Subject: Hand-held pipette for filling plates a row at a time

Hello,

Our screening labs fill 96-well plates all day with thumb-operated pipettes, and their hands suffer. We want a battery-driven electronic pipette that fills a row of twelve wells at once, 50 to 1,200 µL each, and drops its tips at a key press. We expect to sell 3,000 a year.

Wells and tip racks are on a 9 mm pitch. Our tips fit a cone 6.8 mm across at the end, widening 0.07 mm per mm for 13 mm; they seat 9 mm up. Whatever strips them must reach inside 8.4 mm diameter to bear on the collar. A rack may be 1 mm out of level and all twelve must still seat. Users ram tips on, so allow 40 N on any one cone.

Keep it under 280 mm long and 300 g. The lowest 50 mm must be no more than 25 mm front to back, so the wells stay in view. It should hang on the hand without being squeezed, and take a 50 N snatch there. The part over the plate must turn to any angle against the grip and stay put. No key should need more than 5 N.

Volume is set in 1 µL steps, a full draw takes at most 4 s, and the channels agree within 2% at full volume. Calibration is to ISO 8655. One charge must last 250 full fills. It charges at 5 V from a stand that we will build around it, or from a micro-USB lead.

It works at 4 to 40 °C and is wiped with 70% ethanol. Aerosol must be stopped before it reaches the mechanism, by something the user can change without opening the pipette.

Works cost should stay below €250. We have machining, sheet-metal and assembly shops, and regular suppliers for castings, forgings, pressings, plastics, rubber, springs, plating, electronics and catalogue parts.

Regards,
Product management, liquid handling

---

**What twelve channels at 9 mm leave room for**

The pitch rules the head. Each barrel must be less than 9 mm across, so I take 8.85 mm, which leaves 0.15 mm between neighbours. A 7.5 mm bore then has a 0.675 mm wall and an area of 44.2 mm². Drawing 1,200 µL takes 27.2 mm; I give 27.7 mm, 2% more for the air cushion.

Stroke is expensive in length because it appears three times: in the bore, in the crossbar's travel above the barrels and in the drive nut's travel. A 6 mm bore would need 43.3 mm. Three times the extra 15.6 mm makes the pipette about 296 mm long, over the 280 mm limit.

Two staggered rows of 12 mm bores would shorten the stroke to 10.8 mm. But the rows alone are 23 mm deep, which two 1.6 mm housing walls take past 25 mm, and 0.01 mm of travel would be worth 1.1 µL. One straight row wins.

**One motor for drawing, dispensing and shedding**

The cost aim rules out a second motor and a ball screw. One catalogue DC motor sits in the handle and turns a lead screw through 6:1 gears. A central rod pushes and pulls one crossbar that carries all twelve pistons. No wire enters the head, so it can turn without limit.

The travel is 34.2 mm: 4 for ejection, 0.3 clearance, 2 for blow-out (88 µL), 27.7 for metering and 0.2 spare. Ejection lies below blow-out, so normal dispensing never touches the tips. A key that pushed the tips off directly would ask for the estimated 40 to 60 N of stripping force by hand, against the 5 N allowed.

The motor stalls at 12 N mm. Direct on a 1 mm lead that is 2π × 12 = 75 N before friction, and a plain thread loses most of it. The 6:1 gears raise it to 450 N before friction; I estimate 80 N at the crossbar on a half-spent cell. At 5,000 rpm the screw feeds 5,000 / 6 / 60 = 13.9 mm/s, so an unloaded full draw takes 2.0 s. The 4 mm single-start thread climbs only about 5°, so it locks itself and the pistons stay where they stop.

**Counting a microlitre**

A 25-slot disc on the lead screw, read by a two-channel light gate, gives 100 counts a turn: 0.01 mm or 0.44 µL. Reading the screw instead of the motor leaves the gears' backlash out of the count. Both ends of a draw are reached moving upward, which takes up the play in nut and T-slot.

**Keeping the end channels level with the middle**

The crossbar is 105 mm long and driven at its centre. Two ground 2.5 mm rods guide it in 29 mm sleeves. With 0.03 mm of play, an end channel 49.5 mm out strays 0.05 mm, or 2.3 µL; at the widest tolerances it is 3.5 µL. PPS-GF40 keeps the bar stiff, since its bending shows as volume.

The bores are reamed to H7, which holds their area within 0.4%. Each PEI piston carries a 1.5 mm O-ring in a 1.325 mm gap, a squeeze of 12%. The groove is turned after moulding, so no parting line crosses the seal.

**Letting the row settle into the tips**

Rigid cones cannot follow a rack that is 1 mm out. Each cylinder is therefore sprung and yields 1.2 mm before its peg meets a stop. A spring round the barrel has no room in 0.15 mm, so the springs stand in the nooks between barrels.

There are 22 nooks, 11 on each side, and all are used: twelve springs, four ejector rods, four plate screws and two guide rods. The head stays 20 mm deep at the barrels.

**Shedding the tips**

The crossbar presses four rods that push an ejector bar down 4 mm. At rest the bar stands 1.4 to 2.0 mm above the tip collars, more than the cones' yield, so at nominal size a cone reaches its stop before the collar meets the bar. The sleeves are stepped by 0.12 mm, lowest at the ends, so that the tips break loose in pairs. Both hang on the cone's diameter: 0.014 mm less lets a tip seat 0.2 mm higher, so that tolerance has yet to be set.

**Hanging on the hand**

A hook on the battery door rests on the finger. It is 3.2 mm thick and about 17 mm wide where its ribs end. A 50 N snatch acts 13.7 mm further out: 685 N mm / 29.3 mm³ = 23 MPa, about half of what PC-ABS yields at.

The head turns on a bush screwed into the chassis. An O-ring squeezed from 1.5 to 1.2 mm holds the angle by friction.

**Materials and processes at 3,000 a year**

Shells, bezel and buttons are moulded in PC-ABS, with bosses and recesses along the tool's opening direction. Loaded frames are PBT-GF30. Cylinders are PVDF, which stands ethanol vapour and reams cleanly; 36,000 a year come from one mould, because the same piece turned half round serves both sides of the row. The two spring plates share a mould, as do the two eject keys.

The encoder disc and bearing retainer are laser-cut, which saves press tools; the disc's slots must stay wider than its 0.3 mm sheet. Screw, central rod and charging contacts are turned. Ejector rods are cold-headed, so their heads stay small.

The main bought parts are the motor, bearings, ground rods, O-rings, filters, screws, display, switches, socket and a 400 mAh cell. The filter sits in the cone's mouth, where tweezers reach it.

**Building it**

Cylinders and springs go into the guide rack under the spring plates. The ejector bar, its rods and the guide rods follow, then the crossbar with its pistons, the housing and the filters. The drive is built on its chassis. The front shell takes mat, bezel, buttons and board, then the drive, contacts and socket, and the rear shell closes it. Neck ring, collar and bush go on, the central rod hooks into the nut's T-slot and screws into the crossbar, and the collar joins head to handle. Cell and door come last, before a leak test and calibration by weighing.

**Check against the brief**

- Volume, pitch and tip fit: met; 1,224 µL swept, cones at 9 mm, stripping bore 8 mm.
- Length: met, 249.5 mm. Mass: met, 250 g. Depth over the plate: met, 20 mm.
- Steps of 1 µL: met, 0.44 µL a count.
- Rack 1 mm out of level: to be tested. Every cone yields 1.2 mm, which covers the travel; the seal of the least pressed tip needs a trial.
- 40 N on a cone: to be tested. The cylinder's ear reaches 23 MPa, but the stress in the 0.675 mm barrel wall behind it must still be worked out; the spring plates and the housing ribs behind them need a trial load.
- Hanging on the hand, with a 50 N snatch: to be tested. The hook is calculated; the door screws' hold is not.
- Turning head: any angle is met; the holding friction is to be tested.
- Tips dropped at a key press: to be tested, with an estimated 80 N at stall against 40 to 60 N, plus 5 to 8 N for the ejector springs and the drag of twelve piston seals, not yet measured.
- Keys under 5 N: to be tested. The switches take 2 N and the silicone adds a little.
- Full draw in 4 s: to be tested under load.
- Agreement within 2% and ISO 8655: to be tested by weighing.
- 250 fills: to be tested. The cell holds 5,300 J, or 21 J a fill; the motor at 2 W for about 6 s takes 12 J.
- Charging: to be tested. Two side contacts and a micro-USB socket bring 5 V to the board.
- Temperature and ethanol: to be tested on the finished pipette.
- Changeable aerosol stop: met, one filter in each cone; the pull needed is to be tested.
- Works cost: not costed; parts, tools and assembly must be priced against €250 before release. The single motor, plain screw, shared moulds and laser-cut sheet serve it.

Two trade-offs remain. Bringing all twelve cones to their stops takes about 83 N of push. Neither handle nor head can be autoclaved. The margin between stripping force and the drive's stall is thin on a low cell and stays open: unless the full load proves to fit, the gears need a higher ratio or the motor more torque.

design.py (build123d, millimetres) builds the pieces and their assembly, and ends with product, the parts list, where each made piece names the folder of its shop programs. Its other words: bodies: what moves as one, the first standing still; joins: how the copies of a body hold; joints: a tree, each at 0 in the pose drawn; after: joints that move first; holds_by: the pair that keeps a setting, or hand, or load; flexible: thin and springy; stops: copies that meet at the end of a range; loops: pins that close a linkage; couples: gears, screws, belts and cables; followers: pushed along until they touch; springs: their two ends; order: each copy with the way it comes from, and how far; show: about six seconds of the product at work; stands: false if it is held, hung or bolted down; along: threaded on before the wire is fixed; limbs: a latch, tab or flap that bends as part of its piece; yearly: how many are made in a year; spec: the ratings, loads, sizes and flows of such a product; harnesses: wires and cables with their ends, holds and runs, cut to length; tolerances: datums, sizes and fits that matter, by piece. Part 1 of 2:

FILE: design.py
"""Electronic 12-channel pipette, 50-1200 µL.

Pieces are drawn upright: z runs from the cone ends up the handle, and the keys face -y.
 The drive is parked at the foot of its travel, with the ejector out."""
import math
from bisect import bisect
from functools import cache
from itertools import accumulate

from build123d import *


DRAFT = 0.6
SLOPE = math.tan(math.radians(DRAFT))
SCREW_D, PILOT_D, CLEAR_D, BOSS_D, CUP_D, FLAT_HEAD_D, PEG_D = 2.2, 1.8, 2.5, 4.6, 4.6, 3.8, 2  # thread-forming screws and pegs

# Channels
CHANNELS, PITCH = 12, 9
CONE_D, CONE_TAPER, CONE_L = 6.8, 0.07, 13.6  # tip cone 1000
BORE, BARREL_D, BORE_Z, BARREL_TOP, LEAD_IN = 7.5, 8.85, 14.9, 52.4, (0.3, 0.8)  # reamed
BORE_DRILL, DRILL_POINT = 7.3, math.tan(math.radians(31))  # the drill goes 0.5 past the reamer
FILTER_D, FILTER_GRIP, FILTER_L, PASSAGE_D, MOUTH_D, MOUTH_L = 3.8, 0.1, 6.5, 3, 5.3, 3  # the mouth lets tweezers in round the filter
STROKE, BLOW_OUT, EJECT, YIELD = 27.7, 2, 4, 1.2  # bore x stroke = 1200 µL and 2% for the air cushion
HOME = EJECT + 0.3 + BLOW_OUT  # the blow-out ends before the ejector moves
TRAVEL = HOME + STROKE + 0.2
LAND, GROOVE_W, GROOVE_D, STEM_D, STEM_PILOT = 0.8, 1.6, 4.85, 4.4, 6  # the seal is squeezed 12%
GROOVE_Z = BORE_Z + LAND
SEAL, SWIVEL_SEAL = (4.8, 1.5), (13, 1.5)  # O-rings, bore and cord
CHANNEL_X = [PITCH * (k - (CHANNELS - 1) / 2) for k in range(CHANNELS)]

# Head
HEAD_W, HEAD_T, HEAD_R, HEAD_WALL, CROWN_R, CROWN_WALL = 114, 20, 4.5, 1.6, 680, 1.3
BAND_Z, HEAD_Z, HEAD_TOP, BLEND_Z, BLEND_D = 12.8, 21.5, 92.1, 60, 22
BAR_W, BAR_T, BAR_WALL, BAR_END, BAR_Z, BAR_HOLE = 110.4, 16.4, 1.1, 6.4, 8.2, 8
BAR_STEP = 0.12  # the sleeves rise toward the middle and strip the tips pair by pair
SLEEVE_ENDS = [BAR_END + BAR_STEP * min(k, CHANNELS - 1 - k) for k in range(CHANNELS)]
BAR_TOP = HEAD_Z - HEAD_WALL - EJECT
NOOK_Y = 5.1  # springs and rods stand in the nooks between the barrels
EAR_R, EAR_T, PLATE_Z, PLATE_T = math.hypot(PITCH / 2, NOOK_Y), 4.6, 35, 2
RODS = [(x * PITCH, y * NOOK_Y) for x in (-4, 4) for y in (-1, 1)]
ROD_D, ROD_TOP, ROD_HEAD, ROD_SLOT, ROD_THREAD = 3, 46, (4.2, 1.3), 0.6, (2, 0.4, 4.6)  # M2: size, pitch, length
ROD_Z = BAR_TOP - ROD_THREAD[2]
PLATE_SCREWS = [(x * PITCH, y * 5.6) for x in (-2, 2) for y in (-1, 1)]
HEAD_SCREWS = [(x * PITCH, 25.5) for x in (-2, 2)]
WEB_Z, WEB_T, CROSSBAR_W, CROSSBAR_T = BARREL_TOP + 0.3, 1.6, 105, 13.6
GUIDES = [(0, side * 5.25) for side in (-1, 1)]  # two ground rods keep the crossbar square
GUIDE_D, GUIDE_L, GUIDE_Z, GUIDE_PLAY, GUIDE_GRIP, SOCKET_TOP = 2.5, 72, 20.9, 0.03, 0.02, 25
SLEEVE_D, SLEEVE_Z, SLEEVE_ROOM = 3.9, SOCKET_TOP + 0.3, 5.2  # the crossbar's bearings on them
COLUMN_TOP, STUD_THREAD, STUD_RELIEF = 63, (2.5, 0.45, 6), (1.9, 1.5)  # M2.5: size, pitch, length
KNOB_D, KNOB_NECK, STEM_FOOT, KNOB_Z, KNOB_TOP, KNOB_PLAY = 5, 3, 70, 73, 75, 0.05  # the central rod's head in the nut's T-slot
CONE_SPRING = dict(wire=0.4, outer=3, active_coils=12, free_length=14.2, fitted_length=PLATE_Z - HEAD_Z - EAR_T)
BAR_SPRING = dict(wire=0.35, outer=4, active_coils=10, free_length=15, fitted_length=ROD_TOP - ROD_HEAD[1] - PLATE_Z - PLATE_T)

# Neck
COLLAR_Z, RING_Z, GRIP_Z, COLLAR_D, RING_D, DIMPLES = 93.3, 103.6, 115, 23, 21.8, 8
NECK_THREAD, BUSH_THREAD, JOURNAL_D, SPIGOT_D, SPIGOT_Z = 20, 14, 16, 19.4, 109  # M20 x 1 and M14 x 1
NECK_TOP, FLANGE_Z, LIP_Z, FOOT_Z, FOOT_D = 99.7, 99.9, 101.6, 105.2, 17
NECK_FLOOR, PIVOT_D, GLAND_D, GLAND_Z = 93, SWIVEL_SEAL[0], 16.8, 98.7  # the head turns on the bush's pivot; the O-ring lies in the neck's end

# Drive
LEAD_D, LEAD = 4, 1  # one start, 60 degree flanks
THREAD_TOP, RELIEF_D, SHOULDER_Z, SHOULDER_D = 154.4, 2.7, 156, 5.4
NUT_Z, NUT_L, NUT_D, NUT_FLATS, TUBE_D = 113, 8, 12.6, 9.8, 7.6
SCREW_TIP, CHANNEL_TOP = NUT_Z - 1, NUT_Z + NUT_L + TRAVEL
LOWER_BEARING, UPPER_BEARING = (4, 9, 4, 5.6), (3, 10, 4, 5.2)  # 684 and 623: bore, outside, width, inner ring
SEAT_PLAY, WAVE_WASHER, WAVE_ROOM = 0.05, (9.8, 7.6, 0.8), 0.5  # the washer's outside, bore and free height; it only takes up the bearings' own play
RETAINER_T, RETAINER_BORE, RETAINER_FRONT = 1.2, 7.6, -6.1  # shuts the lower bearing in, which takes the thrust both ways
LOWER_Z, DECK_Z, DISC_Z, GEAR_Z, UPPER_Z, MOTOR_Z = 157.2, 161.2, 163.5, 167, 170.6, 176
JOURNAL_TOP, GATE_PAD = UPPER_Z - 0.05, (8.3, UPPER_Z + 0.2)  # the lock nut nips the wheel's hub, then seats on steel
MODULE, PINION_TEETH, WHEEL_TEETH, SHIFT, GEAR_W = 0.4, 9, 54, 0.35, 3
PINION_BACKLASH, WHEEL_BACKLASH, PINION_D = 0.04, 0.1, 4.6  # the pinion's tips are cut back to leave a land
MOTOR_Y = MODULE * (PINION_TEETH + WHEEL_TEETH) / 2
MOTOR_D, MOTOR_L, MOTOR_SHAFT, MOTOR_SCREW_X, PINION_L = 17, 26, 1.5, 5, 4
DISC_D, DISC_T, DISC_BORE, DISC_FLAT, DISC_SLOTS = 17.2, 0.3, 4.15, 1.65, 25
SPACER = (LOWER_BEARING[3], 4.1, DISC_Z - DECK_Z)  # outside, bore, length
DECK_T, FLAT_AT, SHAFT_TOP = 2, 1.6, 179.6
POST_SCREWS = [(-9.2, 10.2), (7.7, -11.1)]
POST_PEGS = [(-x, y) for x, y in POST_SCREWS]
LUG_X, LUG_Z, LUG_T = 9.2, 151, 2
SENSOR_Y, SENSOR_SIZE, SENSOR_Z, SENSOR_T = -11, (9.6, 27.6), 152.8, 1
SENSOR_SCREW_Z, SENSOR_PEG_Z, HOME_SENSOR_Z = 156.6, 141.5, 147
SENSOR_CORNERS = [(x * SENSOR_SIZE[0] / 2, SENSOR_Z + z * SENSOR_SIZE[1] / 2) for x, z in ((1, -1), (1, 1), (-1, 1), (-1, -1))]
SENSOR_HOLES = [(0, SENSOR_SCREW_Z, CLEAR_D), (0, SENSOR_PEG_Z, PEG_D + 0.1)]

# Handle: height, half width, front, back, and how full the front and the back of the section are
HANDLE = [
    (GRIP_Z, 11.5, -11.5, 11.5, 2, 2),
    (128, 12.3, -13.5, 13.5, 2.1, 2.1),
    (145, 13.5, -17.5, 18, 2.3, 2.4),
    (162, 14.9, -22, 23.5, 2.55, 2.8),
    (172, 15.7, -24, 25, 2.45, 3),
    (177, 16.1, -23.5, 25, 2.35, 3),
    (180, 16.3, -19.5, 25, 2.35, 3),
    (182, 16.5, -12.5, 25, 2.7, 3),
    (184.5, 16.7, -8.5, 25, 3.4, 3),
    (189, 17.1, -7.3, 25, 4.2, 3.2),
    (203, 18.2, -7.2, 25, 5.2, 4.5),
    (221, 19, -7.2, 25, 6, 4.5),
    (236, 18.3, -7, 25, 5.5, 4.5),
    (240.5, 17.7, -4.5, 25, 4.5, 4.5),
    (244.5, 16.6, 3, 25, 3.3, 4.5),
    (247.5, 13.5, 11, 24.7, 2.8, 3.5),
    (249.5, 8, 17, 23.5, 2.5, 2.5),
]
WALL, LIP_H, SEAM_SLOPE = 2, 1.2, 0.15
FACE_Y, BEZEL_Y, FLOOR_Y, SEAT_Y = -7.7, -5.6, -3.6, -2
ROCKER, ROCKER_Z, ROCKER_ARM, SIDE_KEY_AT, KEYPAD_Z = (4.05, 6.8), 204.1, 3.4, (7.3, 208.3), (198.2, 212.9)
START_D, START_Z, EJECT_KEY, EJECT_KEY_AT = 8.4, 188.2, (3.5, 5.9), (11.5, 194.6)
KEY_PLAY, KEY_FLOAT, KEY_TRAVEL, SWITCH_H, MAT_T = 0.15, 0.2, 0.3, 1.9, 0.8
SETTING_SWITCHES = [(-SIDE_KEY_AT[0], SIDE_KEY_AT[1]), SIDE_KEY_AT, (0, ROCKER_Z + ROCKER_ARM), (0, ROCKER_Z - ROCKER_ARM)]
DISPLAY, DISPLAY_Z = (26, 20.6, 4), 224.6
BOARD_T, BOARD_SCREW = 1.2, (12.3, 205)  # its face lies at y = 0
BOARD_EDGE = [(12.8, 183.5), (13.9, 192), (15.1, 204), (15.1, 233), (12.5, 237)]
BOARD_CORNERS = BOARD_EDGE + [(-x, z) for x, z in BOARD_EDGE[::-1]]
BOARD_HOLES = [(side * BOARD_SCREW[0], BOARD_SCREW[1], CLEAR_D) for side in (-1, 1)]
CONTACT_Z, CONTACT_X, CONTACT_D, CONTACT_NECK, CONTACT_TAIL = 217, 19.1, 4.5, 3, 1.5
CONTACT_Z_STEPS = (1.5, 0, -2.3, -3.3, -5.5)  # head, neck, flange and tail
SOCKET_X, SOCKET_Z, SOCKET = 19, 230, (4, 8.6)  # micro-USB B
DOOR_Y, DOOR_SIZE, DOOR_Z, DOOR_SCREW_Z = 23.2, (30.4, 43), 223, (208.6, 241.2)
CELL, CELL_Z, PAD, PAD_ROOM = (20, 8, 27), 224.9, (16, 3, 20), 2.2  # a foam pad holds the cell and lets it swell
WELL_Y = DOOR_Y - CELL[1] - PAD_ROOM
HOOK_W, HOOK_R, HOOK_T, HOOK_ANGLES, HOOK_CENTRE = 18, 24, 3.2, (3, 62), (DOOR_Y - 0.5, 179.05)

ON_BASE = (Align.CENTER, Align.CENTER, Align.MIN)
UNDER = (Align.CENTER, Align.CENTER, Align.MAX)


def level(z):
    return Plane.XY.offset(z)


def facing(y):
    """The plane for outlines seen from the front; its normal points at the user."""
    return Plane.XZ.offset(-y)


def turned(*profile):
    """The solid of revolution about z of a closed profile of (radius, z)."""
    return Solid.revolve(Face(Wire.make_polygon([(r, 0, z) for r, z in profile])), 360, Axis.Z)


def post(x, z, d, y0, y1, draft=DRAFT):
    """A round post or core pin along y, d across at y0 and widening toward y1."""
    length = abs(y1 - y0)
    plane = Plane((x, y0, z), x_dir=(1, 0, 0), z_dir=(0, y1 - y0, 0))
    if not draft:
        return Solid.make_cylinder(d / 2, length, plane)
    return Solid.make_cone(d / 2, d / 2 + length * math.tan(math.radians(draft)), length, plane)


def pillar(x, y, d, z0, z1, draft=DRAFT):
    """The same along z."""
    length = abs(z1 - z0)
    return Solid.make_cone(d / 2, d / 2 + length * math.tan(math.radians(draft)), length, Plane((x, y, z0), x_dir=(1, 0, 0), z_dir=(0, 0, z1 - z0)))


def brick(x, y, z):
    """A box between two values on each axis."""
    return Solid.make_box(*(abs(b - a) for a, b in (x, y, z)), Plane((min(x), min(y), min(z))))


# ---------------------------------------------------------------- the handle's skin

def seam(z):
    """Where the two shells meet: a plane that leans back."""
    return SEAM_SLOPE * (z - GRIP_Z)


@cache
def stations(wall=0.0, count=50):
    """HANDLE at even steps on curves that never overshoot it, moved inward by wall."""
    steps = [math.hypot(b[0] - a[0], max(abs(v - u) for u, v in zip(a[1:4], b[1:4]))) for a, b in zip(HANDLE, HANDLE[1:])]
    rates = [[(v - u) / h for u, v in zip(a, b)] for a, b, h in zip(HANDLE, HANDLE[1:], steps)]
    slopes = [rates[0], *([2 * p * q / (p + q) if p * q > 0 else 0 for p, q in zip(a, b)] for a, b in zip(rates, rates[1:])), rates[-1]]
    run, rows = [0, *accumulate(steps)], []
    for s in (run[-1] * i / (count - 1) for i in range(count)):
        k = min(bisect(run, s), len(steps)) - 1
        t, h = (s - run[k]) / steps[k], steps[k]
        rows.append([(1 + 2 * t) * (1 - t) ** 2 * a + t * (1 - t) ** 2 * h * p + t * t * (3 - 2 * t) * b + t * t * (t - 1) * h * q
                     for a, b, p, q in zip(HANDLE[k], HANDLE[k + 1], slopes[k], slopes[k + 1])])
    inner = []
    for k, row in enumerate(rows):
        a, b = rows[max(k - 1, 0)], rows[min(k + 1, count - 1)]
        leans = [math.atan2(out * (a[i] - b[i]), b[0] - a[0]) for i, out in ((1, 1), (2, -1), (3, 1))]
        drop = wall * max(0, *map(math.sin, leans)) - wall * max(0, 1 - k / 3)
        sizes = [v - out * min((wall - max(drop, 0) * math.sin(lean)) / math.cos(lean), 1.1 * wall) for v, out, lean in zip(row[1:4], (1, -1, 1), leans)]
        inner.append((row[0] - drop, *sizes, *row[4:]))
    return inner


def arch(z, half, y0, y1, n):
    """Half a section, from the seam at y0 to the crown at y1; n is 2 for an ellipse and more for a fuller one."""
    lean, fine = 0.04 * (n - 2) * min(abs(y1 - y0), half) / 2, []
    for k in range(201):
        cos, rise = math.cos(k * math.pi / 200), math.sin(k * math.pi / 200) ** (2 / n) if 0 < k < 200 else 0
        fine.append(Vector((half - lean * rise) * math.copysign(abs(cos) ** (2 / n), cos), y0 + (y1 - y0) * rise, z))
    run = [0, *accumulate((b - a).length for a, b in zip(fine, fine[1:]))]
    spots = [(bisect(run, s := run[-1] * k / 16) - 1, s) for k in range(1, 16)]
    points = [fine[0], *(fine[i] + (fine[i + 1] - fine[i]) * ((s - run[i]) / (run[i + 1] - run[i])) for i, s in spots), fine[-1]]
    ways = [Vector(-lean, way * (y1 - y0), 0).normalized() * (run[-1] / 16) for way in (1, -1)]
    return Wire([Edge.make_spline(points, ways, parameters=list(range(17)), scale=False), Edge.make_line(fine[-1], fine[0])])


@cache
def skin(side, wall=0.0):
    """The solid front (-1) or rear (1) half of the handle; with wall, the room in it, which reaches past the seam."""
    past = (LIP_H + 0.2 if side < 0 else -0.5) * wall / WALL
    return Solid.make_loft([arch(z, half, seam(z) + past, *((front, full) if side < 0 else (back, round_)))
                            for z, half, front, back, full, round_ in stations(wall)])


def lip(wall, y0, y1):
    """All within the rim, from wall under the skin, between y0 and y1 behind the seam."""
    right = [Vector(half, seam(z) + y0, z) for z, half, *_ in stations(wall)]
    left = [Vector(-p.X, p.Y, p.Z) for p in right]
    rim = Wire([Edge.make_spline(right), Edge.make_line(right[-1], left[-1]), Edge.make_spline(left[::-1]), Edge.make_line(left[0], right[0])])
    return Solid.extrude(Face(rim), (0, y1 - y0, 0))


# ---------------------------------------------------------------- outlines on the face, as (x, z)

def outline(points, radii, grow):
    """A face bounded by arcs through points (corner, middle, corner, ...), with its corners rounded, grown all round."""
    ends = [*points, points[0]]
    with BuildSketch(mode=Mode.PRIVATE) as sketch:
        with BuildLine():
            for k in range(0, len(points), 2):
                ThreePointArc(*ends[k:k + 3])
        make_face()
        for corner, radius in zip(points[::2], radii):
            fillet(sketch.vertices().sort_by_distance((*corner, 0))[0], radius)
    arcs = [Edge.make_three_point_arc(*(p + (p - arc.arc_center).normalized() * grow * (1 if bulges(arc, sketch.face()) else -1) for p in (arc @ 0, arc @ 0.5, arc @ 1))) for arc in sketch.edges()]
    face = Face(Wire(arcs))
    return face if face.normal_at().Z > 0 else -face


def bulges(arc, face):
    return face.is_inside(arc @ 0.5 + (arc.arc_center - arc @ 0.5).normalized() * 0.05)


def bezel_outline(grow=0):
    return outline([(14.8, 236.9), (0, 239.3), (-14.8, 236.9), (-13.9, 211.5), (0, 187), (13.9, 211.5)], (4, 4, 11.2), grow)


def window_outline(grow=0):
    return outline([(11.9, 233.6), (0, 234.7), (-11.9, 233.6), (-12.5, 224), (-11.4, 214.4), (0, 214.5), (11.4, 214.4), (12.5, 224)], (1.2,) * 4, grow)


def side_key_outline(side, grow=0):
    return outline([(side * x, z) for x, z in ((2.1, KEYPAD_Z[1]), (7, 212.5), (11.1, 211), (9, 204.5), (4.3, KEYPAD_Z[0]), (5.6, 206))], (0.5, 1.2, 0.4), grow)


def keypad_outline(grow=0):
    """Just round the three setting keys."""
    return outline([(11.3, 212.1), (0, KEYPAD_Z[1]), (-11.3, 212.1), (-9, 204.3), (0, 195), (9, 204.3)], (1.5, 1.5, 7.5), grow)


def door_outline(grow=0):
    (w, h), z = DOOR_SIZE, DOOR_Z
    return outline([(w / 2 - 1, z + h / 2 - 1), (0, z + h / 2), (1 - w / 2, z + h / 2 - 1), (-w / 2 - 0.4, z), (-w / 2, z - h / 2), (0, z - h / 2 - 0.1), (w / 2, z - h / 2), (w / 2 + 0.4, z)], (5, 5, 2, 2), grow)


def oval(radii, x, z, grow=0):
    return Pos(x, z) * Face(Wire.make_ellipse(radii[0] + grow, radii[1] + grow))


def slab(face, y0, y1):
    """An outline of the face, drawn out from y0 to y1."""
    return Solid.extrude(facing(y0) * face, (0, y1 - y0, 0))


def drafted(shape, y0, y1, draft=1):
    """The same with draft: shape(grow) has its size at y0 and widens toward y1."""
    return Solid.make_loft([facing(y) * shape(grow).outer_wire() for y, grow in ((y0, 0), (y1, abs(y1 - y0) * math.tan(math.radians(draft))))], ruled=True)


def block(x, z, w, h, r, y0, y1, draft=1):
    """A rounded box along y, w x h at y0 and widening toward y1."""
    with BuildSketch(mode=Mode.PRIVATE) as sketch:
        RectangleRounded(w, h, r)
    face = facing(y0) * Pos(x, z) * sketch.face()
    return Solid.extrude_taper(face if y1 < y0 else -face, (0, y1 - y0, 0), -draft)


# ---------------------------------------------------------------- handle

BUTTONS = [((START_D / 2,) * 2, 0, START_Z), *((EJECT_KEY, side * EJECT_KEY_AT[0], EJECT_KEY_AT[1]) for side in (-1, 1))]
SHELL_SCREWS = [(side * x, z, seat, length) for side in (-1, 1) for x, z, seat, length in ((*BOARD_SCREW, 17.6, 22), (LUG_X, LUG_Z, 10.5, 16))]


def seam_notches(side):
    """Half seats in the rim for the two charging contacts and the adapter's socket."""
    seats = [Solid.make_cylinder(CONTACT_NECK / 2 + 0.05, 8, Plane((way * 14, seam(CONTACT_Z), CONTACT_Z), z_dir=(way, 0, 0))) for way in (-1, 1)]
    thick, wide = (size / 2 + 0.1 for size in SOCKET)
    seats.append(Pos(0, seam(SOCKET_Z), SOCKET_Z) * brick((14, 22), (-thick, thick), (-wide, wide)))
    reach = CONTACT_NECK / 2 + 0.05
    return seats + [brick((way * 14, way * 22), (seam(CONTACT_Z), seam(CONTACT_Z) - 2 * side), (CONTACT_Z - reach, CONTACT_Z + reach)) for way in (-1, 1)]


def spigot(side):
    """Half of the round spigot that the neck ring covers."""
    return Solid.make_cylinder(SPIGOT_D / 2, GRIP_Z + 0.5 - SPIGOT_Z, level(SPIGOT_Z)) & brick((-12, 12), (0, side * 12), (SPIGOT_Z, GRIP_Z + 1))


FOOT_ROOM = Solid.make_cylinder(FOOT_D / 2 + 0.1, SPIGOT_Z + 10)


def front_recesses():
    """What the face sinks into the front shell: the seats of the bezel and of the key mat."""
    seat = BEZEL_Y + MAT_T - 0.15
    return [slab(bezel_outline(0.1), BEZEL_Y, -9), slab(keypad_outline(1.3), seat, -9), brick((-11.5, 11.5), (seat, -9), (KEYPAD_Z[1] - 1, KEYPAD_Z[1] + 1.6))]


@cache
def make_front_shell():
    with BuildPart() as inside:
        add(drafted(lambda grow: bezel_outline(1.5 + grow), FLOOR_Y, FACE_Y))
        add([drafted(lambda grow: oval(*button, 1.3 + grow), SEAT_Y - KEY_FLOAT, -12) for button in BUTTONS])
        add([post(x, z, BOSS_D, 0 if z > LUG_Z else -LUG_T / 2, -18) for x, z, _, _ in SHELL_SCREWS])
        add([block(side * 15.8, 229, 4.4, 1.3, 0.3, 0, FACE_Y) for side in (-1, 1)])  # rests for the board
    with BuildPart() as openings:
        add([FOOT_ROOM, *seam_notches(-1), *front_recesses()])
        add(slab(keypad_outline(0.3), -9, FLOOR_Y + 0.5))
        add(block(0, DISPLAY_Z, DISPLAY[0] + 0.3, DISPLAY[1] + 0.3, 0.8, BEZEL_Y - 0.1, 6, DRAFT))
        add([drafted(lambda grow: oval(*button, KEY_PLAY + grow), FACE_Y - 3, 13, DRAFT) for button in BUTTONS])
        add([post(x, z, PILOT_D - 0.1, seat - length - (0.5 if z > LUG_Z else 4), 1) for x, z, seat, length in SHELL_SCREWS])
    with BuildPart() as shell:
        add([skin(-1), lip(WALL / 2 + 0.05, -0.5, LIP_H), spigot(-1)])
        add(skin(-1, WALL).cut(inside.part), mode=Mode.SUBTRACT)
        add(openings.part, mode=Mode.SUBTRACT)
    return shell.part


def rear_recesses():
    """What the back sinks into the rear shell: the door's seat, the cell's well and the screw cups."""
    return [slab(door_outline(0.15), DOOR_Y, 28), block(0, CELL_Z, CELL[0] + 0.5, CELL[2] + 0.5, 1, WELL_Y, 28),
            *(post(x, z, CUP_D, seat, 28) for x, z, seat, _ in SHELL_SCREWS)]


@cache
def make_rear_shell():
    with BuildPart() as inside:
        add(drafted(lambda grow: door_outline(1.5 + grow), DOOR_Y - 1.3, 28))
        add(block(0, CELL_Z, CELL[0] + 3, CELL[2] + 3, 2.2, WELL_Y - 1.3, 28))
        for x, z, seat, _ in SHELL_SCREWS:
            add([post(x, z, BOSS_D, BOARD_T if z > LUG_Z else LUG_T / 2, 28), post(x, z, CUP_D + 2.4, seat - 1.5, 28)])
        add([post(0, z, BOSS_D, DOOR_Y - 5.2, 28) for z in DOOR_SCREW_Z])
        add([post(side * 11.2, BOARD_EDGE[0][1] + 3, 2.4, BOARD_T, 28) for side in (-1, 1)])  # props behind the buttons
    with BuildPart() as openings:
        add([FOOT_ROOM, *seam_notches(1), *rear_recesses()])
        add(block(0, CELL_Z, 14, 16, 2, WELL_Y - 2, DOOR_Y))  # passes the cell's plug
        add([post(x, z, CLEAR_D, 0, seat + 1) for x, z, seat, _ in SHELL_SCREWS])
        add([post(0, z, PILOT_D - 0.1, DOOR_Y - 6, 28) for z in DOOR_SCREW_Z])
    with BuildPart() as shell:
        add([skin(1), spigot(1)])
        add([lip(WALL / 2 - 0.05, -0.6, LIP_H + 0.15), skin(1, WALL)], mode=Mode.SUBTRACT)
        add(inside.part & skin(1, WALL / 2).fuse(lip(WALL + 0.3, -25, 0.5)))
        add(openings.part, mode=Mode.SUBTRACT)
    return shell.part


def countersink(x, y, z):
    """Seat and hole for a countersunk screw that enters a face at y from behind."""
    return Pos(x, y, z) * Rot(-90, 0, 0) * turned((0, 1), (FLAT_HEAD_D / 2, 1), (FLAT_HEAD_D / 2, 0), (CLEAR_D / 2, (CLEAR_D - FLAT_HEAD_D) / 2), (CLEAR_D / 2, -2.5), (0, -2.5))


def hook_profile(thickness):
    """The finger hook seen from the side, as (y, z): an arc from the door's lower edge, with a round tip."""
    with BuildSketch(mode=Mode.PRIVATE) as sketch:
        with BuildLine() as spine:
            CenterArc(HOOK_CENTRE, HOOK_R, 90 - HOOK_ANGLES[0], HOOK_ANGLES[0] - HOOK_ANGLES[1])
        SlotArc(spine.edge(), thickness)
    return sketch.face()


def make_door():
    with BuildPart() as hook:
        extrude(Plane.YZ * hook_profile(HOOK_T), HOOK_W, both=True)
        with BuildSketch(level(DOOR_Z)):
            Polygon((-HOOK_W / 2, DOOR_Y + 0.5), (HOOK_W / 2, DOOR_Y + 0.5), (HOOK_W / 2 - 2, 55), (2 - HOOK_W / 2, 55), align=None)
        extrude(amount=-50, mode=Mode.INTERSECT)
    with BuildPart() as door:
        add(slab(door_outline(), DOOR_Y, DOOR_Y + WALL))
        fillet(door.faces().sort_by(Axis.Y)[-1].edges(), 1)
        add(hook.part)
        for x in (-6.5, 6.5):  # ribs that brace the hook
            for y, width, length in ((DOOR_Y + WALL, 1.6, 29.5), (DOOR_Y + WALL + 5, 1.4, 1)):
                with BuildSketch(facing(y)):
                    with Locations((x, DOOR_Z - DOOR_SIZE[1] / 2 + 1)):
                        Rectangle(width, length, align=(Align.CENTER, Align.MIN))
            loft()
        add([countersink(0, DOOR_Y + WALL, z) for z in DOOR_SCREW_Z], mode=Mode.SUBTRACT)
    return door.part


def make_bezel():
    with BuildPart() as bezel:
        add(slab(bezel_outline(), BEZEL_Y, FACE_Y))
        fillet(bezel.faces().sort_by(Axis.Y)[0].edges(), 1.2)
        for opening in (window_outline(0.05), side_key_outline(-1, 0.2), side_key_outline(1, 0.2), oval(ROCKER, 0, ROCKER_Z, 0.2)):
            add(slab(opening, BEZEL_Y, FACE_Y), mode=Mode.SUBTRACT)
        add(slab(Pos(0, 0.3) * window_outline(1), BEZEL_Y, BEZEL_Y - 1), mode=Mode.SUBTRACT)  # takes the window's flange
    return bezel.part


def make_window():
    with BuildPart() as window:
        add(slab(window_outline(), BEZEL_Y - 0.1, FACE_Y))
        add(slab(window_outline(0.6), BEZEL_Y - 0.1, BEZEL_Y - 1))  # bonding flange
    return window.part


def make_key_mat():
    with BuildPart() as mat:
        for key in (side_key_outline(-1), side_key_outline(1), oval(ROCKER, 0, ROCKER_Z)):
            add(slab(key, BEZEL_Y, FACE_Y - 0.9))
        fillet(mat.edges().group_by(Axis.Y)[0], 0.35)
        add(slab(keypad_outline(1.2), BEZEL_Y, BEZEL_Y + MAT_T))  # web
        add([post(x, z, 2, -SWITCH_H, BEZEL_Y + MAT_T, 6) for x, z in SETTING_SWITCHES])
    return mat.part


def button(radii, crown, flange_to):
    """A hollow cap under the solid crown, with a stem for its switch, and a flange as far as x = flange_to."""
    with BuildPart() as cap:
        add(drafted(lambda grow: oval(radii, 0, 0, grow), FACE_Y - 3, SEAT_Y + 1, DRAFT) & crown)
        add(slab(oval(radii, 0, 0, 1), SEAT_Y, SEAT_Y + 1) & brick((-9, flange_to), (SEAT_Y, 0), (-9, 9)))
        add(drafted(lambda grow: oval(radii, 0, 0, grow - 1.2), FACE_Y - 3, SEAT_Y + 1) & crown.moved(Pos(0, 1.6)), mode=Mode.SUBTRACT)
        add(post(0, 0, 1.8, -SWITCH_H, FACE_Y - 3) & crown)
    return cap.part


def make_start_button():
    return button((START_D / 2,) * 2, Solid.make_sphere(12, Plane((0, FACE_Y - 1.5 + 12, 0))), 9)


def make_eject_key():
    """Its crown follows the shoulder of the shell; the left key is the right one, turned over."""
    return button(EJECT_KEY, Solid.make_cylinder(9, 20, Plane((-3.3, 1.5, -10))), 0.3)


def make_contact():
    with BuildPart() as contact:
        for d, top, foot in zip((CONTACT_D, CONTACT_NECK, CONTACT_D, CONTACT_TAIL), CONTACT_Z_STEPS, CONTACT_Z_STEPS[1:]):
            with Locations((0, 0, foot)):
                Cylinder(d / 2, top - foot, align=ON_BASE)
        chamfer(contact.edges().sort_by(Axis.Z)[-1], 0.4)
    return contact.part


def board(corners, holes, thickness):
    with BuildPart() as plate:
        with BuildSketch():
            Polygon(*corners, align=None)
        extrude(amount=thickness)
        for x, y, d in holes:
            with Locations((x, y)):
                Cylinder(d / 2, 3 * thickness, mode=Mode.SUBTRACT)
    return plate.part


def make_main_board():
    return board(BOARD_CORNERS, BOARD_HOLES, BOARD_T)


def make_sensor_board():
    return board(SENSOR_CORNERS, SENSOR_HOLES, SENSOR_T)


# ---------------------------------------------------------------- neck

def make_neck_ring():
    bore, floor = SPIGOT_D / 2 + 0.15, JOURNAL_D / 2 - 0.9
    with BuildPart() as ring:
        add(turned((floor, RING_Z), (RING_D / 2, RING_Z), (HANDLE[0][1], GRIP_Z), (bore + 0.06, GRIP_Z), (bore - 0.05, FOOT_Z), (floor, FOOT_Z)))
        fillet(ring.edges().group_by(Axis.Z)[0].sort_by(SortBy.LENGTH)[-1], 0.9)
        fillet(ring.edges().group_by(Axis.Z)[-1].sort_by(SortBy.LENGTH)[-1], 0.3)
    return ring.part


def make_collar():
    top, r, bore = RING_Z - 0.2, COLLAR_D / 2, (JOURNAL_D + 0.35) / 2
    with BuildPart() as collar:
        add(turned((NECK_THREAD / 2, COLLAR_Z), (r, COLLAR_Z), (r - 0.15, top), (bore, top), (bore, LIP_Z), (NECK_THREAD / 2, LIP_Z)))
        fillet(collar.edges().group_by(Axis.Z)[-1].sort_by(SortBy.LENGTH)[-1], 0.9)
        fillet(collar.edges().group_by(Axis.Z)[0].sort_by(SortBy.LENGTH)[-1], 0.4)
        dimple = Solid.revolve(Face(Wire([arc := Edge.make_three_point_arc((0, 0, -7), (3.4, 0, 0), (0, 0, 7)), Edge.make_line(arc @ 1, arc @ 0)])), 360, Axis.Z)
        with PolarLocations(r + 3.4 - 0.55, DIMPLES, 180 / DIMPLES):
            add(dimple.moved(Pos(0, 0, COLLAR_Z + 6.3)), mode=Mode.SUBTRACT)
    return collar.part


def make_swivel_bush():
    foot, pivot, journal, thread, bore = NECK_FLOOR + 0.4, PIVOT_D / 2, JOURNAL_D / 2, BUSH_THREAD / 2, TUBE_D / 2 + 0.12
    with BuildPart() as bush:
        add(turned((bore + 0.2, foot), (pivot - 0.3, foot), (pivot, foot + 0.6), (pivot, FLANGE_Z), (NECK_THREAD / 2 - 0.8, FLANGE_Z), (NECK_THREAD / 2 - 0.8, LIP_Z),
                   (journal, LIP_Z), (journal, RING_Z), (thread, RING_Z), (thread, NUT_Z), (bore, NUT_Z)))
        with BuildSketch(level(foot)):
            RegularPolygon(4.8, 6, major_radius=False)  # takes a hollow 9.5 mm key, which passes over the nut's stem
        extrude(amount=LIP_Z - foot, taper=DRAFT, mode=Mode.SUBTRACT)
    return bush.part


# ---------------------------------------------------------------- drive

def strap(half, y0, y1, z0, z1, way=-1):
    """A prism along z, half wide at y = 0, that narrows (or, with way 1, widens) toward y0 and y1 by the draft."""
    side = [(half + way * abs(y) * SLOPE, y) for y in (y0, 0, y1)]
    return Solid.extrude(Face(Wire.make_polygon([(x, y, z0) for x, y in side + [(-x, y) for x, y in side[::-1]]])), (0, 0, z1 - z0))


def nut_channel():
    """The nut's way in the chassis, open to the back."""
    foot = NUT_Z + 0.5
    return block(0, (foot + CHANNEL_TOP) / 2, NUT_FLATS + 0.1, CHANNEL_TOP - foot, 0.1, -NUT_D / 2 - 0.3, 9, DRAFT)


def above_deck():
    """All above the deck's underside, which has draft toward front and back."""
    z = DECK_Z - DECK_T - 0.11
    corners = [(-40, z + 40 * SLOPE), (0, z), (40, z + 40 * SLOPE), (40, z + 40), (-40, z + 40)]
    return Solid.extrude(Face(Wire.make_polygon([(-40, *corner) for corner in corners])), (80, 0, 0))


def make_chassis():
    wall, front = NUT_FLATS / 2 + 1.8, -NUT_D / 2 - 2
    with BuildPart() as deck:
        with BuildSketch(level(DECK_Z)):
            deck_outline()
        extrude(amount=-DECK_T - 0.2)
        add(above_deck(), mode=Mode.INTERSECT)
    with BuildPart() as chassis:
        add(strap(wall, front, 6, NUT_Z + 6, DECK_Z) & Solid.make_cylinder(9.3, DECK_Z, level(0)))
        add(Solid.make_cylinder(FOOT_D / 2, NUT_Z + 7 - FOOT_Z, level(FOOT_Z)))
        add(deck.part)
        add(slab(Pos(0, LUG_Z) * Face.make_rect(2 * LUG_X + 3.8, 6), -LUG_T / 2, LUG_T / 2))
        add([post(0, SENSOR_SCREW_Z, BOSS_D, SENSOR_Y, front + 1), post(0, SENSOR_PEG_Z, 3.6, SENSOR_Y, front + 1), post(0, SENSOR_PEG_Z, PEG_D, SENSOR_Y - SENSOR_T, SENSOR_Y, 0)])
        add(nut_channel(), mode=Mode.SUBTRACT)
        add(Solid.make_cylinder(BUSH_THREAD / 2, NUT_Z + 0.5 - FOOT_Z, level(FOOT_Z)), mode=Mode.SUBTRACT)
        add(Solid.make_cylinder((LOWER_BEARING[1] + SEAT_PLAY) / 2, LOWER_BEARING[2], level(LOWER_Z)), mode=Mode.SUBTRACT)
        add(Solid.make_cylinder(LOWER_BEARING[1] / 2 - 0.9, 4, level(CHANNEL_TOP - 1)), mode=Mode.SUBTRACT)
        add(brick((-2.8, 2.8), (front - 1, 0), (HOME_SENSOR_Z - 2.5, HOME_SENSOR_Z + 2.5)), mode=Mode.SUBTRACT)  # the index sensor looks through here
        add([post(0, SENSOR_SCREW_Z, PILOT_D, SENSOR_Y, SENSOR_Y + 5.9, 0), *(post(side * LUG_X, LUG_Z, CLEAR_D, -2, 2, 0) for side in (-1, 1))], mode=Mode.SUBTRACT)
        for points, d in ((POST_SCREWS, CLEAR_D), (POST_PEGS, PEG_D + 0.13)):
            with Locations([(x, y, DECK_Z) for x, y in points]):
                Cylinder(d / 2, DECK_T + 0.5, align=UNDER, mode=Mode.SUBTRACT)
    return chassis.part


def deck_outline(front=-NUT_D / 2 - 1.9):
    """Chassis deck, retainer and gear cover in plan: round the four posts, cut away in front for the sensor board."""
    Polygon(POST_SCREWS[0], POST_PEGS[1], POST_SCREWS[1], POST_PEGS[0], align=None)
    offset(amount=BOSS_D / 2 + 0.1)
    with Locations((0, front)):
        Trapezoid(SENSOR_SIZE[0] + 1.2, front + 14.2, 88, align=(Align.CENTER, Align.MAX), mode=Mode.SUBTRACT)


RETAINER_HOLES = [(0, 0, RETAINER_BORE), *((x, y, CLEAR_D) for x, y in POST_SCREWS + POST_PEGS)]


def make_bearing_retainer():
    """Lies on the lower bearing's outer ring, clamped between the deck and the cover's posts."""
    with BuildPart() as retainer:
        with BuildSketch():
            deck_outline(RETAINER_FRONT)
            for x, y, d in RETAINER_HOLES:
                with Locations((x, y)):
                    Circle(d / 2, mode=Mode.SUBTRACT)
        extrude(amount=RETAINER_T)
    return retainer.part


def make_gear_cover():
    with BuildPart() as cover:
        with BuildSketch(level(MOTOR_Z)):
            deck_outline()
            with Locations((0, MOTOR_Y)):
                SlotOverall(MOTOR_D + 1, 11)
        extrude(amount=-DECK_T)
        add([pillar(x, y, BOSS_D - 0.3, DECK_Z + RETAINER_T, MOTOR_Z) for x, y in POST_SCREWS + POST_PEGS])
        add([Solid.make_cylinder(PEG_D / 2, DECK_T + RETAINER_T, Plane((x, y, DECK_Z - DECK_T))) for x, y in POST_PEGS])
        chamfer(cover.edges().group_by(Axis.Z)[0], 0.3)
        add(pillar(0, 0, UPPER_BEARING[1] + 3, UPPER_Z, MOTOR_Z))
        add(Solid.make_cylinder((UPPER_BEARING[1] + SEAT_PLAY) / 2, UPPER_BEARING[2] + WAVE_ROOM, level(UPPER_Z)), mode=Mode.SUBTRACT)
        add([pillar(x, y, PILOT_D - 0.1, DECK_Z + 8.5, DECK_Z) for x, y in POST_SCREWS], mode=Mode.SUBTRACT)
        for x, y, d in ((0, 0, 8), (0, MOTOR_Y, 6.1), (-MOTOR_SCREW_X, MOTOR_Y, 2.2), (MOTOR_SCREW_X, MOTOR_Y, 2.2)):
            with Locations((x, y, MOTOR_Z)):
                Cylinder(d / 2, DECK_T + 0.5, align=UNDER, mode=Mode.SUBTRACT)
    return cover.part


def gear_face(teeth, shift, backlash, outside=None):
    """An involute spur gear, 20 degrees, with a tooth on +x."""
    pitch, angle = MODULE * teeth / 2, math.radians(20)
    base, tip, root = pitch * math.cos(angle), outside / 2 if outside else pitch + MODULE * (1 + shift), pitch - MODULE * (1.25 - shift)
    thick = MODULE * (math.pi / 2 + 2 * shift * math.tan(angle)) - backlash

    def flank(r):
        roll = math.acos(min(base / r, 1))
        return thick / (2 * pitch) + math.tan(angle) - angle - math.tan(roll) + roll

    def spot(r, a):
        return Vector(r * math.cos(a), r * math.sin(a))

    edges, step = [], 2 * math.pi / teeth
    for a in (k * step for k in range(teeth)):
        rise, fall = ([spot(r, a + way * flank(r)) for r in (root, (root + tip) / 2, tip)] for way in (-1, 1))
        edges += [Edge.make_three_point_arc(*rise), Edge.make_line(rise[2], fall[2]), Edge.make_three_point_arc(*fall[::-1]), Edge.make_line(fall[0], spot(root, a + step - flank(root)))]
    return Face(Wire(edges))


def make_pinion():
    with BuildPart() as pinion:
        extrude(gear_face(PINION_TEETH, SHIFT, PINION_BACKLASH, PINION_D), PINION_L)
        Cylinder(MOTOR_SHAFT / 2, PINION_L, align=ON_BASE, mode=Mode.SUBTRACT)
    return pinion.part


def make_gear_wheel():
    with BuildPart() as wheel:
        extrude(level(GEAR_Z) * gear_face(WHEEL_TEETH, -SHIFT, WHEEL_BACKLASH), GEAR_W)
        add(turned((4.2, GEAR_Z), (8.6, GEAR_Z), (8.4, GEAR_Z + 1.2), (4.2, GEAR_Z + 1.2)), mode=Mode.SUBTRACT)
        add(turned((0, DISC_Z + DISC_T), (3.9, DISC_Z + DISC_T), (4.2, GEAR_Z + 1.2), (2.9, GEAR_Z + GEAR_W), (2.9, UPPER_Z), (0, UPPER_Z)))
        add(pillar(GATE_PAD[0], 0, 2, GATE_PAD[1], GEAR_Z + GEAR_W))  # keeps the gate off the faces that are clamped
        with BuildSketch(level(UPPER_Z)):
            Circle(LOWER_BEARING[0] / 2 + 0.01)
            split(bisect_by=Plane.YZ.offset(FLAT_AT + 0.01), keep=Keep.BOTTOM)
        extrude(amount=DISC_Z - UPPER_Z, taper=-0.55, mode=Mode.SUBTRACT)
    return wheel.part


def disc_outline():
    """The encoder disc's rim: teeth as wide as their gaps."""
    tip, root, step = DISC_D / 2, DISC_D / 2 - 2.2, math.tau / DISC_SLOTS
    return [(r * math.cos(step * (k + share)), r * math.sin(step * (k + share))) for k in range(DISC_SLOTS) for r, share in ((tip, 0), (tip, 0.5), (root, 0.5), (root, 1))]


def make_encoder_disc():
    with BuildPart() as disc:
        with BuildSketch():
            Polygon(*disc_outline(), align=None)
        extrude(amount=DISC_T)
        with BuildSketch():
            Circle(DISC_BORE / 2)
            split(bisect_by=Plane.YZ.offset(DISC_FLAT), keep=Keep.BOTTOM)
        extrude(amount=DISC_T, mode=Mode.SUBTRACT)
    return disc.part


def make_spacer():
    """The lock nut clamps disc and wheel against it."""
    return tube(*SPACER)


def make_lead_screw():
    thread, lower, upper, tip = LEAD_D / 2, LOWER_BEARING[0] / 2, UPPER_BEARING[0] / 2, SCREW_TIP
    with BuildPart() as screw:
        add(turned((0, tip), (thread - 0.6, tip), (thread, tip + 0.6), (thread, THREAD_TOP), (RELIEF_D / 2, THREAD_TOP), (RELIEF_D / 2, SHOULDER_Z), (SHOULDER_D / 2, SHOULDER_Z),
                   (SHOULDER_D / 2, LOWER_Z), (lower, LOWER_Z), (lower, JOURNAL_TOP), (upper, JOURNAL_TOP), (upper, SHAFT_TOP - 0.4), (upper - 0.4, SHAFT_TOP), (0, SHAFT_TOP)))
        add(brick((FLAT_AT, 3), (-3, 3), (DECK_Z - 0.2, UPPER_Z)), mode=Mode.SUBTRACT)
    return screw.part


def nut_pockets():
    """What is open behind in the nut's stem: the room for the lead screw, and the T-slot for the central rod."""
    lip = KNOB_Z - KNOB_PLAY
    with BuildPart(mode=Mode.PRIVATE) as pockets:
        for d, z0, z1 in ((LEAD_D + 0.6, KNOB_TOP + 2, NUT_Z), (KNOB_D + 0.3, lip, KNOB_TOP + 0.2), (KNOB_NECK + 0.2, STEM_FOOT, lip)):
            with BuildSketch(level(z0)):
                Circle(d / 2)
                Trapezoid(d + 0.2, TUBE_D / 2, 90 - math.degrees(math.atan(0.2 / TUBE_D)), rotation=180, align=(Align.CENTER, Align.MAX))
            extrude(amount=z1 - z0)
    return pockets.solids()


def make_drive_nut():
    """Threaded head and a stem. With the collar undone and the head drawn down, the central rod slides out of the stem sideways."""
    with BuildPart() as nut:
        add(Solid.make_cylinder(NUT_D / 2, NUT_L, level(NUT_Z)) & strap(NUT_FLATS / 2, -7, 7, NUT_Z, NUT_Z + NUT_L))
        add(Solid.make_cylinder(TUBE_D / 2, NUT_Z - STEM_FOOT, level(STEM_FOOT)))
        chamfer(nut.edges().sort_by(Axis.Z)[0], 0.4)
        add(Solid.make_cylinder(LEAD_D / 2, NUT_L + 1, level(NUT_Z - 1)), mode=Mode.SUBTRACT)
        add(nut_pockets(), mode=Mode.SUBTRACT)
    return nut.part


# ---------------------------------------------------------------- head

def head_prism(inset, z0, z1, taper=DRAFT):
    """The head's outline, inset all round at z0 and narrowing toward z1."""
    with BuildSketch(mode=Mode.PRIVATE) as sketch:
        RectangleRounded(HEAD_W - 2 * inset, HEAD_T - 2 * inset, HEAD_R - inset)
    face = level(z0) * sketch.face()
    return Solid.extrude_taper(face if z1 > z0 else -face, (0, 0, z1 - z0), taper)


def crowned(inset, drop):
    """The housing's solid under its arched shoulders, inset all round and lowered by drop."""
    arch = Solid.make_cylinder(CROWN_R - drop, 2 * HEAD_T, Plane((0, -HEAD_T, HEAD_TOP - CROWN_R), x_dir=(1, 0, 0), z_dir=(0, 1, 0)))
    return head_prism(inset, HEAD_Z, COLLAR_Z) & arch


def head_room():
    """The inside of the housing, with the way up to the neck, the seats of the guide rods, and ribs that back the spring plates."""
    with BuildPart(mode=Mode.PRIVATE) as room:
        add(crowned(HEAD_WALL, CROWN_WALL))
        fillet(room.faces().sort_by(Axis.Z)[-1].edges(), 0.6)
        add(pillar(0, 0, TUBE_D + 0.7, NECK_FLOOR, HEAD_TOP - 4))
        with BuildSketch(level(NECK_FLOOR)):
            SlotCenterToCenter(2 * GUIDES[1][1], GUIDE_D, rotation=90)
        extrude(amount=HEAD_TOP - 4 - NECK_FLOOR, taper=-DRAFT)
        add([pillar(x, y, GUIDE_D - 0.2, HEAD_TOP - 0.6, HEAD_TOP - 2, 30) for x, y in GUIDES])  # lead-ins
        for x in (-5, -4, -3, -1, 1, 3, 4, 5):
            for side in (-1, 1):
                with BuildSketch(level(PLATE_Z + PLATE_T)):
                    with Locations((x * PITCH, side * (CROSSBAR_T / 2 + 0.75 + 1.5))):
                        Rectangle(1.4, 3)
                extrude(amount=HEAD_TOP - PLATE_Z, taper=-0.55, mode=Mode.SUBTRACT)
    return room.part


def make_head_housing():
    face = HEAD_T / 2 - (BLEND_Z - HEAD_Z) * SLOPE
    with BuildPart() as housing:
        add(crowned(0, 0))
        fillet(housing.faces().sort_by(Axis.Z)[-1].edges(), 2.2)
        with BuildSketch(Plane.XZ):  # the neck runs out into both faces
            with BuildLine():
                rim = [(BLEND_D / 2, HEAD_TOP - 2.5), (BLEND_D / 2 - 0.05, COLLAR_Z), (NECK_THREAD / 2, COLLAR_Z), (NECK_THREAD / 2, NECK_TOP), (0, NECK_TOP), (0, BLEND_Z), (face - 0.03, BLEND_Z)]
                Polyline(*rim)
                ThreePointArc(rim[-1], (face + 0.45, (BLEND_Z + rim[0][1]) / 2), rim[0])
            make_face()
        revolve(axis=Axis.Z)
        add([head_room(), pillar(0, 0, PIVOT_D + 0.2, NECK_FLOOR, NECK_TOP), pillar(0, 0, GLAND_D, GLAND_Z, NECK_TOP)], mode=Mode.SUBTRACT)
        add([countersink(x, HEAD_T / 2 - (z - HEAD_Z) * SLOPE, z) for x, z in HEAD_SCREWS], mode=Mode.SUBTRACT)
    return housing.part


def barrel_slot():
    """Twelve guides for the barrels, run together: at this pitch no web fits between them."""
    with Locations([(x, 0) for x in CHANNEL_X]):
        Circle(PITCH / 2 - 0.01, mode=Mode.SUBTRACT)
    Rectangle(CHANNEL_X[-1] - CHANNEL_X[0], 4.6, mode=Mode.SUBTRACT)
    with Locations(RODS):
        Circle(ROD_D / 2 + 0.1, mode=Mode.SUBTRACT)


def make_guide_rack():
    with BuildPart() as rack:
        add(head_prism(0, HEAD_Z, BAND_Z))
        fillet(rack.faces().sort_by(Axis.Z)[0].edges(), 0.4)
        add(head_prism(HEAD_WALL - 0.2, BAND_Z, HEAD_Z - HEAD_WALL), mode=Mode.SUBTRACT)
        for side in (-1, 1):  # walls that enter the housing
            with BuildSketch(level(HEAD_Z)):
                with Locations((0, side * (HEAD_T / 2 - HEAD_WALL - 0.1 - 0.7))):
                    Rectangle(HEAD_W - 2 * HEAD_R, 1.4)
            extrude(amount=PLATE_Z - HEAD_Z, taper=DRAFT)
        add(brick((-SLEEVE_ROOM / 2, SLEEVE_ROOM / 2), (-HEAD_T, HEAD_T), (SOCKET_TOP, PLATE_Z)), mode=Mode.SUBTRACT)
        add([pillar(x, y, BOSS_D - 0.4, PLATE_Z, HEAD_Z) for x, y in PLATE_SCREWS] + [pillar(x, y, BOSS_D, SOCKET_TOP, HEAD_Z) for x, y in GUIDES])
        add([Solid.make_cylinder((GUIDE_D - GUIDE_GRIP) / 2, SOCKET_TOP - GUIDE_Z, Plane((x, y, GUIDE_Z))) for x, y in GUIDES], mode=Mode.SUBTRACT)
        with BuildSketch(level(HEAD_Z), mode=Mode.PRIVATE) as floor:
            Rectangle(HEAD_W, HEAD_T)
            barrel_slot()
        extrude(level(HEAD_Z) * (Face.make_rect(HEAD_W, HEAD_T) - floor.sketch_local), -HEAD_WALL, mode=Mode.SUBTRACT)
        add([Solid.make_cylinder(PILOT_D / 2, 5.5, Plane((x, y, PLATE_Z - 5.5))) for x, y in PLATE_SCREWS], mode=Mode.SUBTRACT)
        add([post(x, z, PILOT_D, 3, HEAD_T / 2, 0) for x, z in HEAD_SCREWS], mode=Mode.SUBTRACT)
    return rack.part


def make_spring_plate():
    """One of two; the crossbar's sleeves pass between them."""
    inset = HEAD_WALL + 0.25
    with BuildPart() as plate:
        with BuildSketch(level(PLATE_Z)):
            RectangleRounded(HEAD_W - 2 * inset, HEAD_T - 2 * inset, HEAD_R - inset)
            barrel_slot()
            with Locations(PLATE_SCREWS):
                Circle(CLEAR_D / 2, mode=Mode.SUBTRACT)
            split(bisect_by=Plane.YZ.offset(SLEEVE_ROOM / 2))
        extrude(amount=PLATE_T)
    return plate.part


def make_cylinder():
    """Cone and barrel in one. The ear rests on the rack's floor; its peg carries the spring and is the inner stop."""
    end, barrel, bore, drilled, seat, passage = (d / 2 for d in (CONE_D, BARREL_D, BORE, BORE_DRILL, FILTER_D, PASSAGE_D))
    with BuildPart() as cylinder:
        add(turned((MOUTH_D / 2, 0), (end, 0), (end + CONE_L * CONE_TAPER / 2, CONE_L), (barrel, CONE_L + 0.5), (barrel, BARREL_TOP), (bore + LEAD_IN[0], BARREL_TOP),
                   (bore, BARREL_TOP - LEAD_IN[1]), (bore, BORE_Z), (drilled, BORE_Z), (drilled, BORE_Z - 0.5), (drilled - 1.2, BORE_Z - 0.5 - 1.2 * DRILL_POINT),
                   (passage, FILTER_L + 1), (passage, FILTER_L), (seat, FILTER_L), (seat, MOUTH_L + 0.7), (MOUTH_D / 2 - MOUTH_L * SLOPE, MOUTH_L)))
        chamfer(cylinder.edges().group_by(Axis.Z)[0].sort_by(SortBy.LENGTH)[-1], 0.3)
        with BuildSketch(level(HEAD_Z)):
            with Locations((barrel - 0.4, 0)):
                Rectangle(EAR_R - barrel + 0.4, 1.2, align=(Align.MIN, Align.CENTER))
            with Locations((EAR_R, 0)):
                Circle(1.5)
        extrude(amount=EAR_T)
        with Locations((EAR_R, 0, HEAD_Z)):
            Cylinder(1, PLATE_Z - YIELD - HEAD_Z, align=ON_BASE)
    return cylinder.part


def make_piston():
    """Screwed to the crossbar without play; the stem gives enough to follow its barrel."""
    land, groove, stem, top = BORE / 2 - 0.15, GROOVE_D / 2, STEM_D / 2, GROOVE_Z + GROOVE_W
    with BuildPart() as piston:
        add(turned((0, BORE_Z), (land - 0.3, BORE_Z), (land, BORE_Z + 0.3), (land, GROOVE_Z), (groove, GROOVE_Z), (groove, top), (land, top), (land, top + LAND),
                   (stem, top + LAND + 0.6), (stem, WEB_Z), (0, WEB_Z)))
        add(pillar(0, 0, PILOT_D - 0.1, WEB_Z - STEM_PILOT, WEB_Z), mode=Mode.SUBTRACT)
    return piston.part


def tapped_hole(x, y, top, d, pitch, length):
    """Blind, for a threaded end of that length, with room under it for the tap and the drill's point."""
    core, foot, floor = (d - pitch) / 2, top - length - 0.6, top - length - 0.6 - 1.6 * pitch
    return Pos(x, y) * turned((0, top), (d / 2, top), (d / 2, foot), (core, foot), (core, floor), (0, floor - core * DRILL_POINT))

def make_crossbar():
    """A channel that straddles the barrels, with two long sleeves for the guide rods, pads for the ejector rods and a column for the central rod."""
    top, half, keel = WEB_Z + WEB_T, CROSSBAR_W / 2, PLATE_Z + PLATE_T + 0.5
    with BuildPart() as crossbar:
        for side in (-1, 1):
            with BuildSketch(level(top)):
                with Locations((0, side * (CROSSBAR_T / 2 - 0.8))):
                    Rectangle(CROSSBAR_W, 1.6)
            extrude(amount=PLATE_Z - top, taper=DRAFT)
        with BuildSketch(Plane.XZ):
            Polygon((-half, top), (-half, WEB_Z - 1), (-3, keel), (3, keel), (half, WEB_Z - 1), (half, top), align=None)
        extrude(amount=CROSSBAR_T, both=True, mode=Mode.INTERSECT)
        add(brick((-half, half), (-CROSSBAR_T / 2 + 0.1, CROSSBAR_T / 2 - 0.1), (WEB_Z, top)))
        add([pillar(x, y, 2.9, ROD_TOP, WEB_Z) for x, y in RODS] + [pillar(x, y, SLEEVE_D, SLEEVE_Z, top) for x, y in GUIDES])
        add(pillar(0, 0, KNOB_D - 0.1, COLUMN_TOP, top))
        for z, sides in ((top, (1.6, TUBE_D)), (top + 6, (1.3, KNOB_D - 0.4))):  # gusset
            with BuildSketch(level(z)):
                Rectangle(*sides)
        loft()
        add([Solid.make_cylinder((GUIDE_D + GUIDE_PLAY) / 2, top - SLEEVE_Z, Plane((x, y, SLEEVE_Z))) for x, y in GUIDES], mode=Mode.SUBTRACT)
        add([Pos(x, 0, top) * Rot(90, 0, 0) * countersink(0, 0, 0) for x in CHANNEL_X], mode=Mode.SUBTRACT)
        add(tapped_hole(0, 0, COLUMN_TOP, *STUD_THREAD), mode=Mode.SUBTRACT)
    return crossbar.part


def make_central_rod():
    """Knurled for the fingers. Its head turns in the nut's T-slot when the head is swivelled."""
    body, neck, thread, relief, tip = KNOB_D / 2, KNOB_NECK / 2, STUD_THREAD[0] / 2, STUD_RELIEF[0] / 2, COLUMN_TOP - STUD_THREAD[2]
    with BuildPart() as rod:
        add(turned((0, tip), (thread - 0.3, tip), (thread, tip + 0.3), (thread, COLUMN_TOP - STUD_RELIEF[1]), (relief, COLUMN_TOP - STUD_RELIEF[1]), (relief, COLUMN_TOP),
                   (body, COLUMN_TOP), (body, STEM_FOOT), (neck, STEM_FOOT), (neck, KNOB_Z), (body, KNOB_Z), (body, KNOB_TOP), (0, KNOB_TOP)))
    return rod.part


def bar_room():
    """The inside of the ejector bar."""
    return head_prism((HEAD_W - BAR_W) / 2 + BAR_WALL, BAR_TOP, BAR_Z + 1.2)
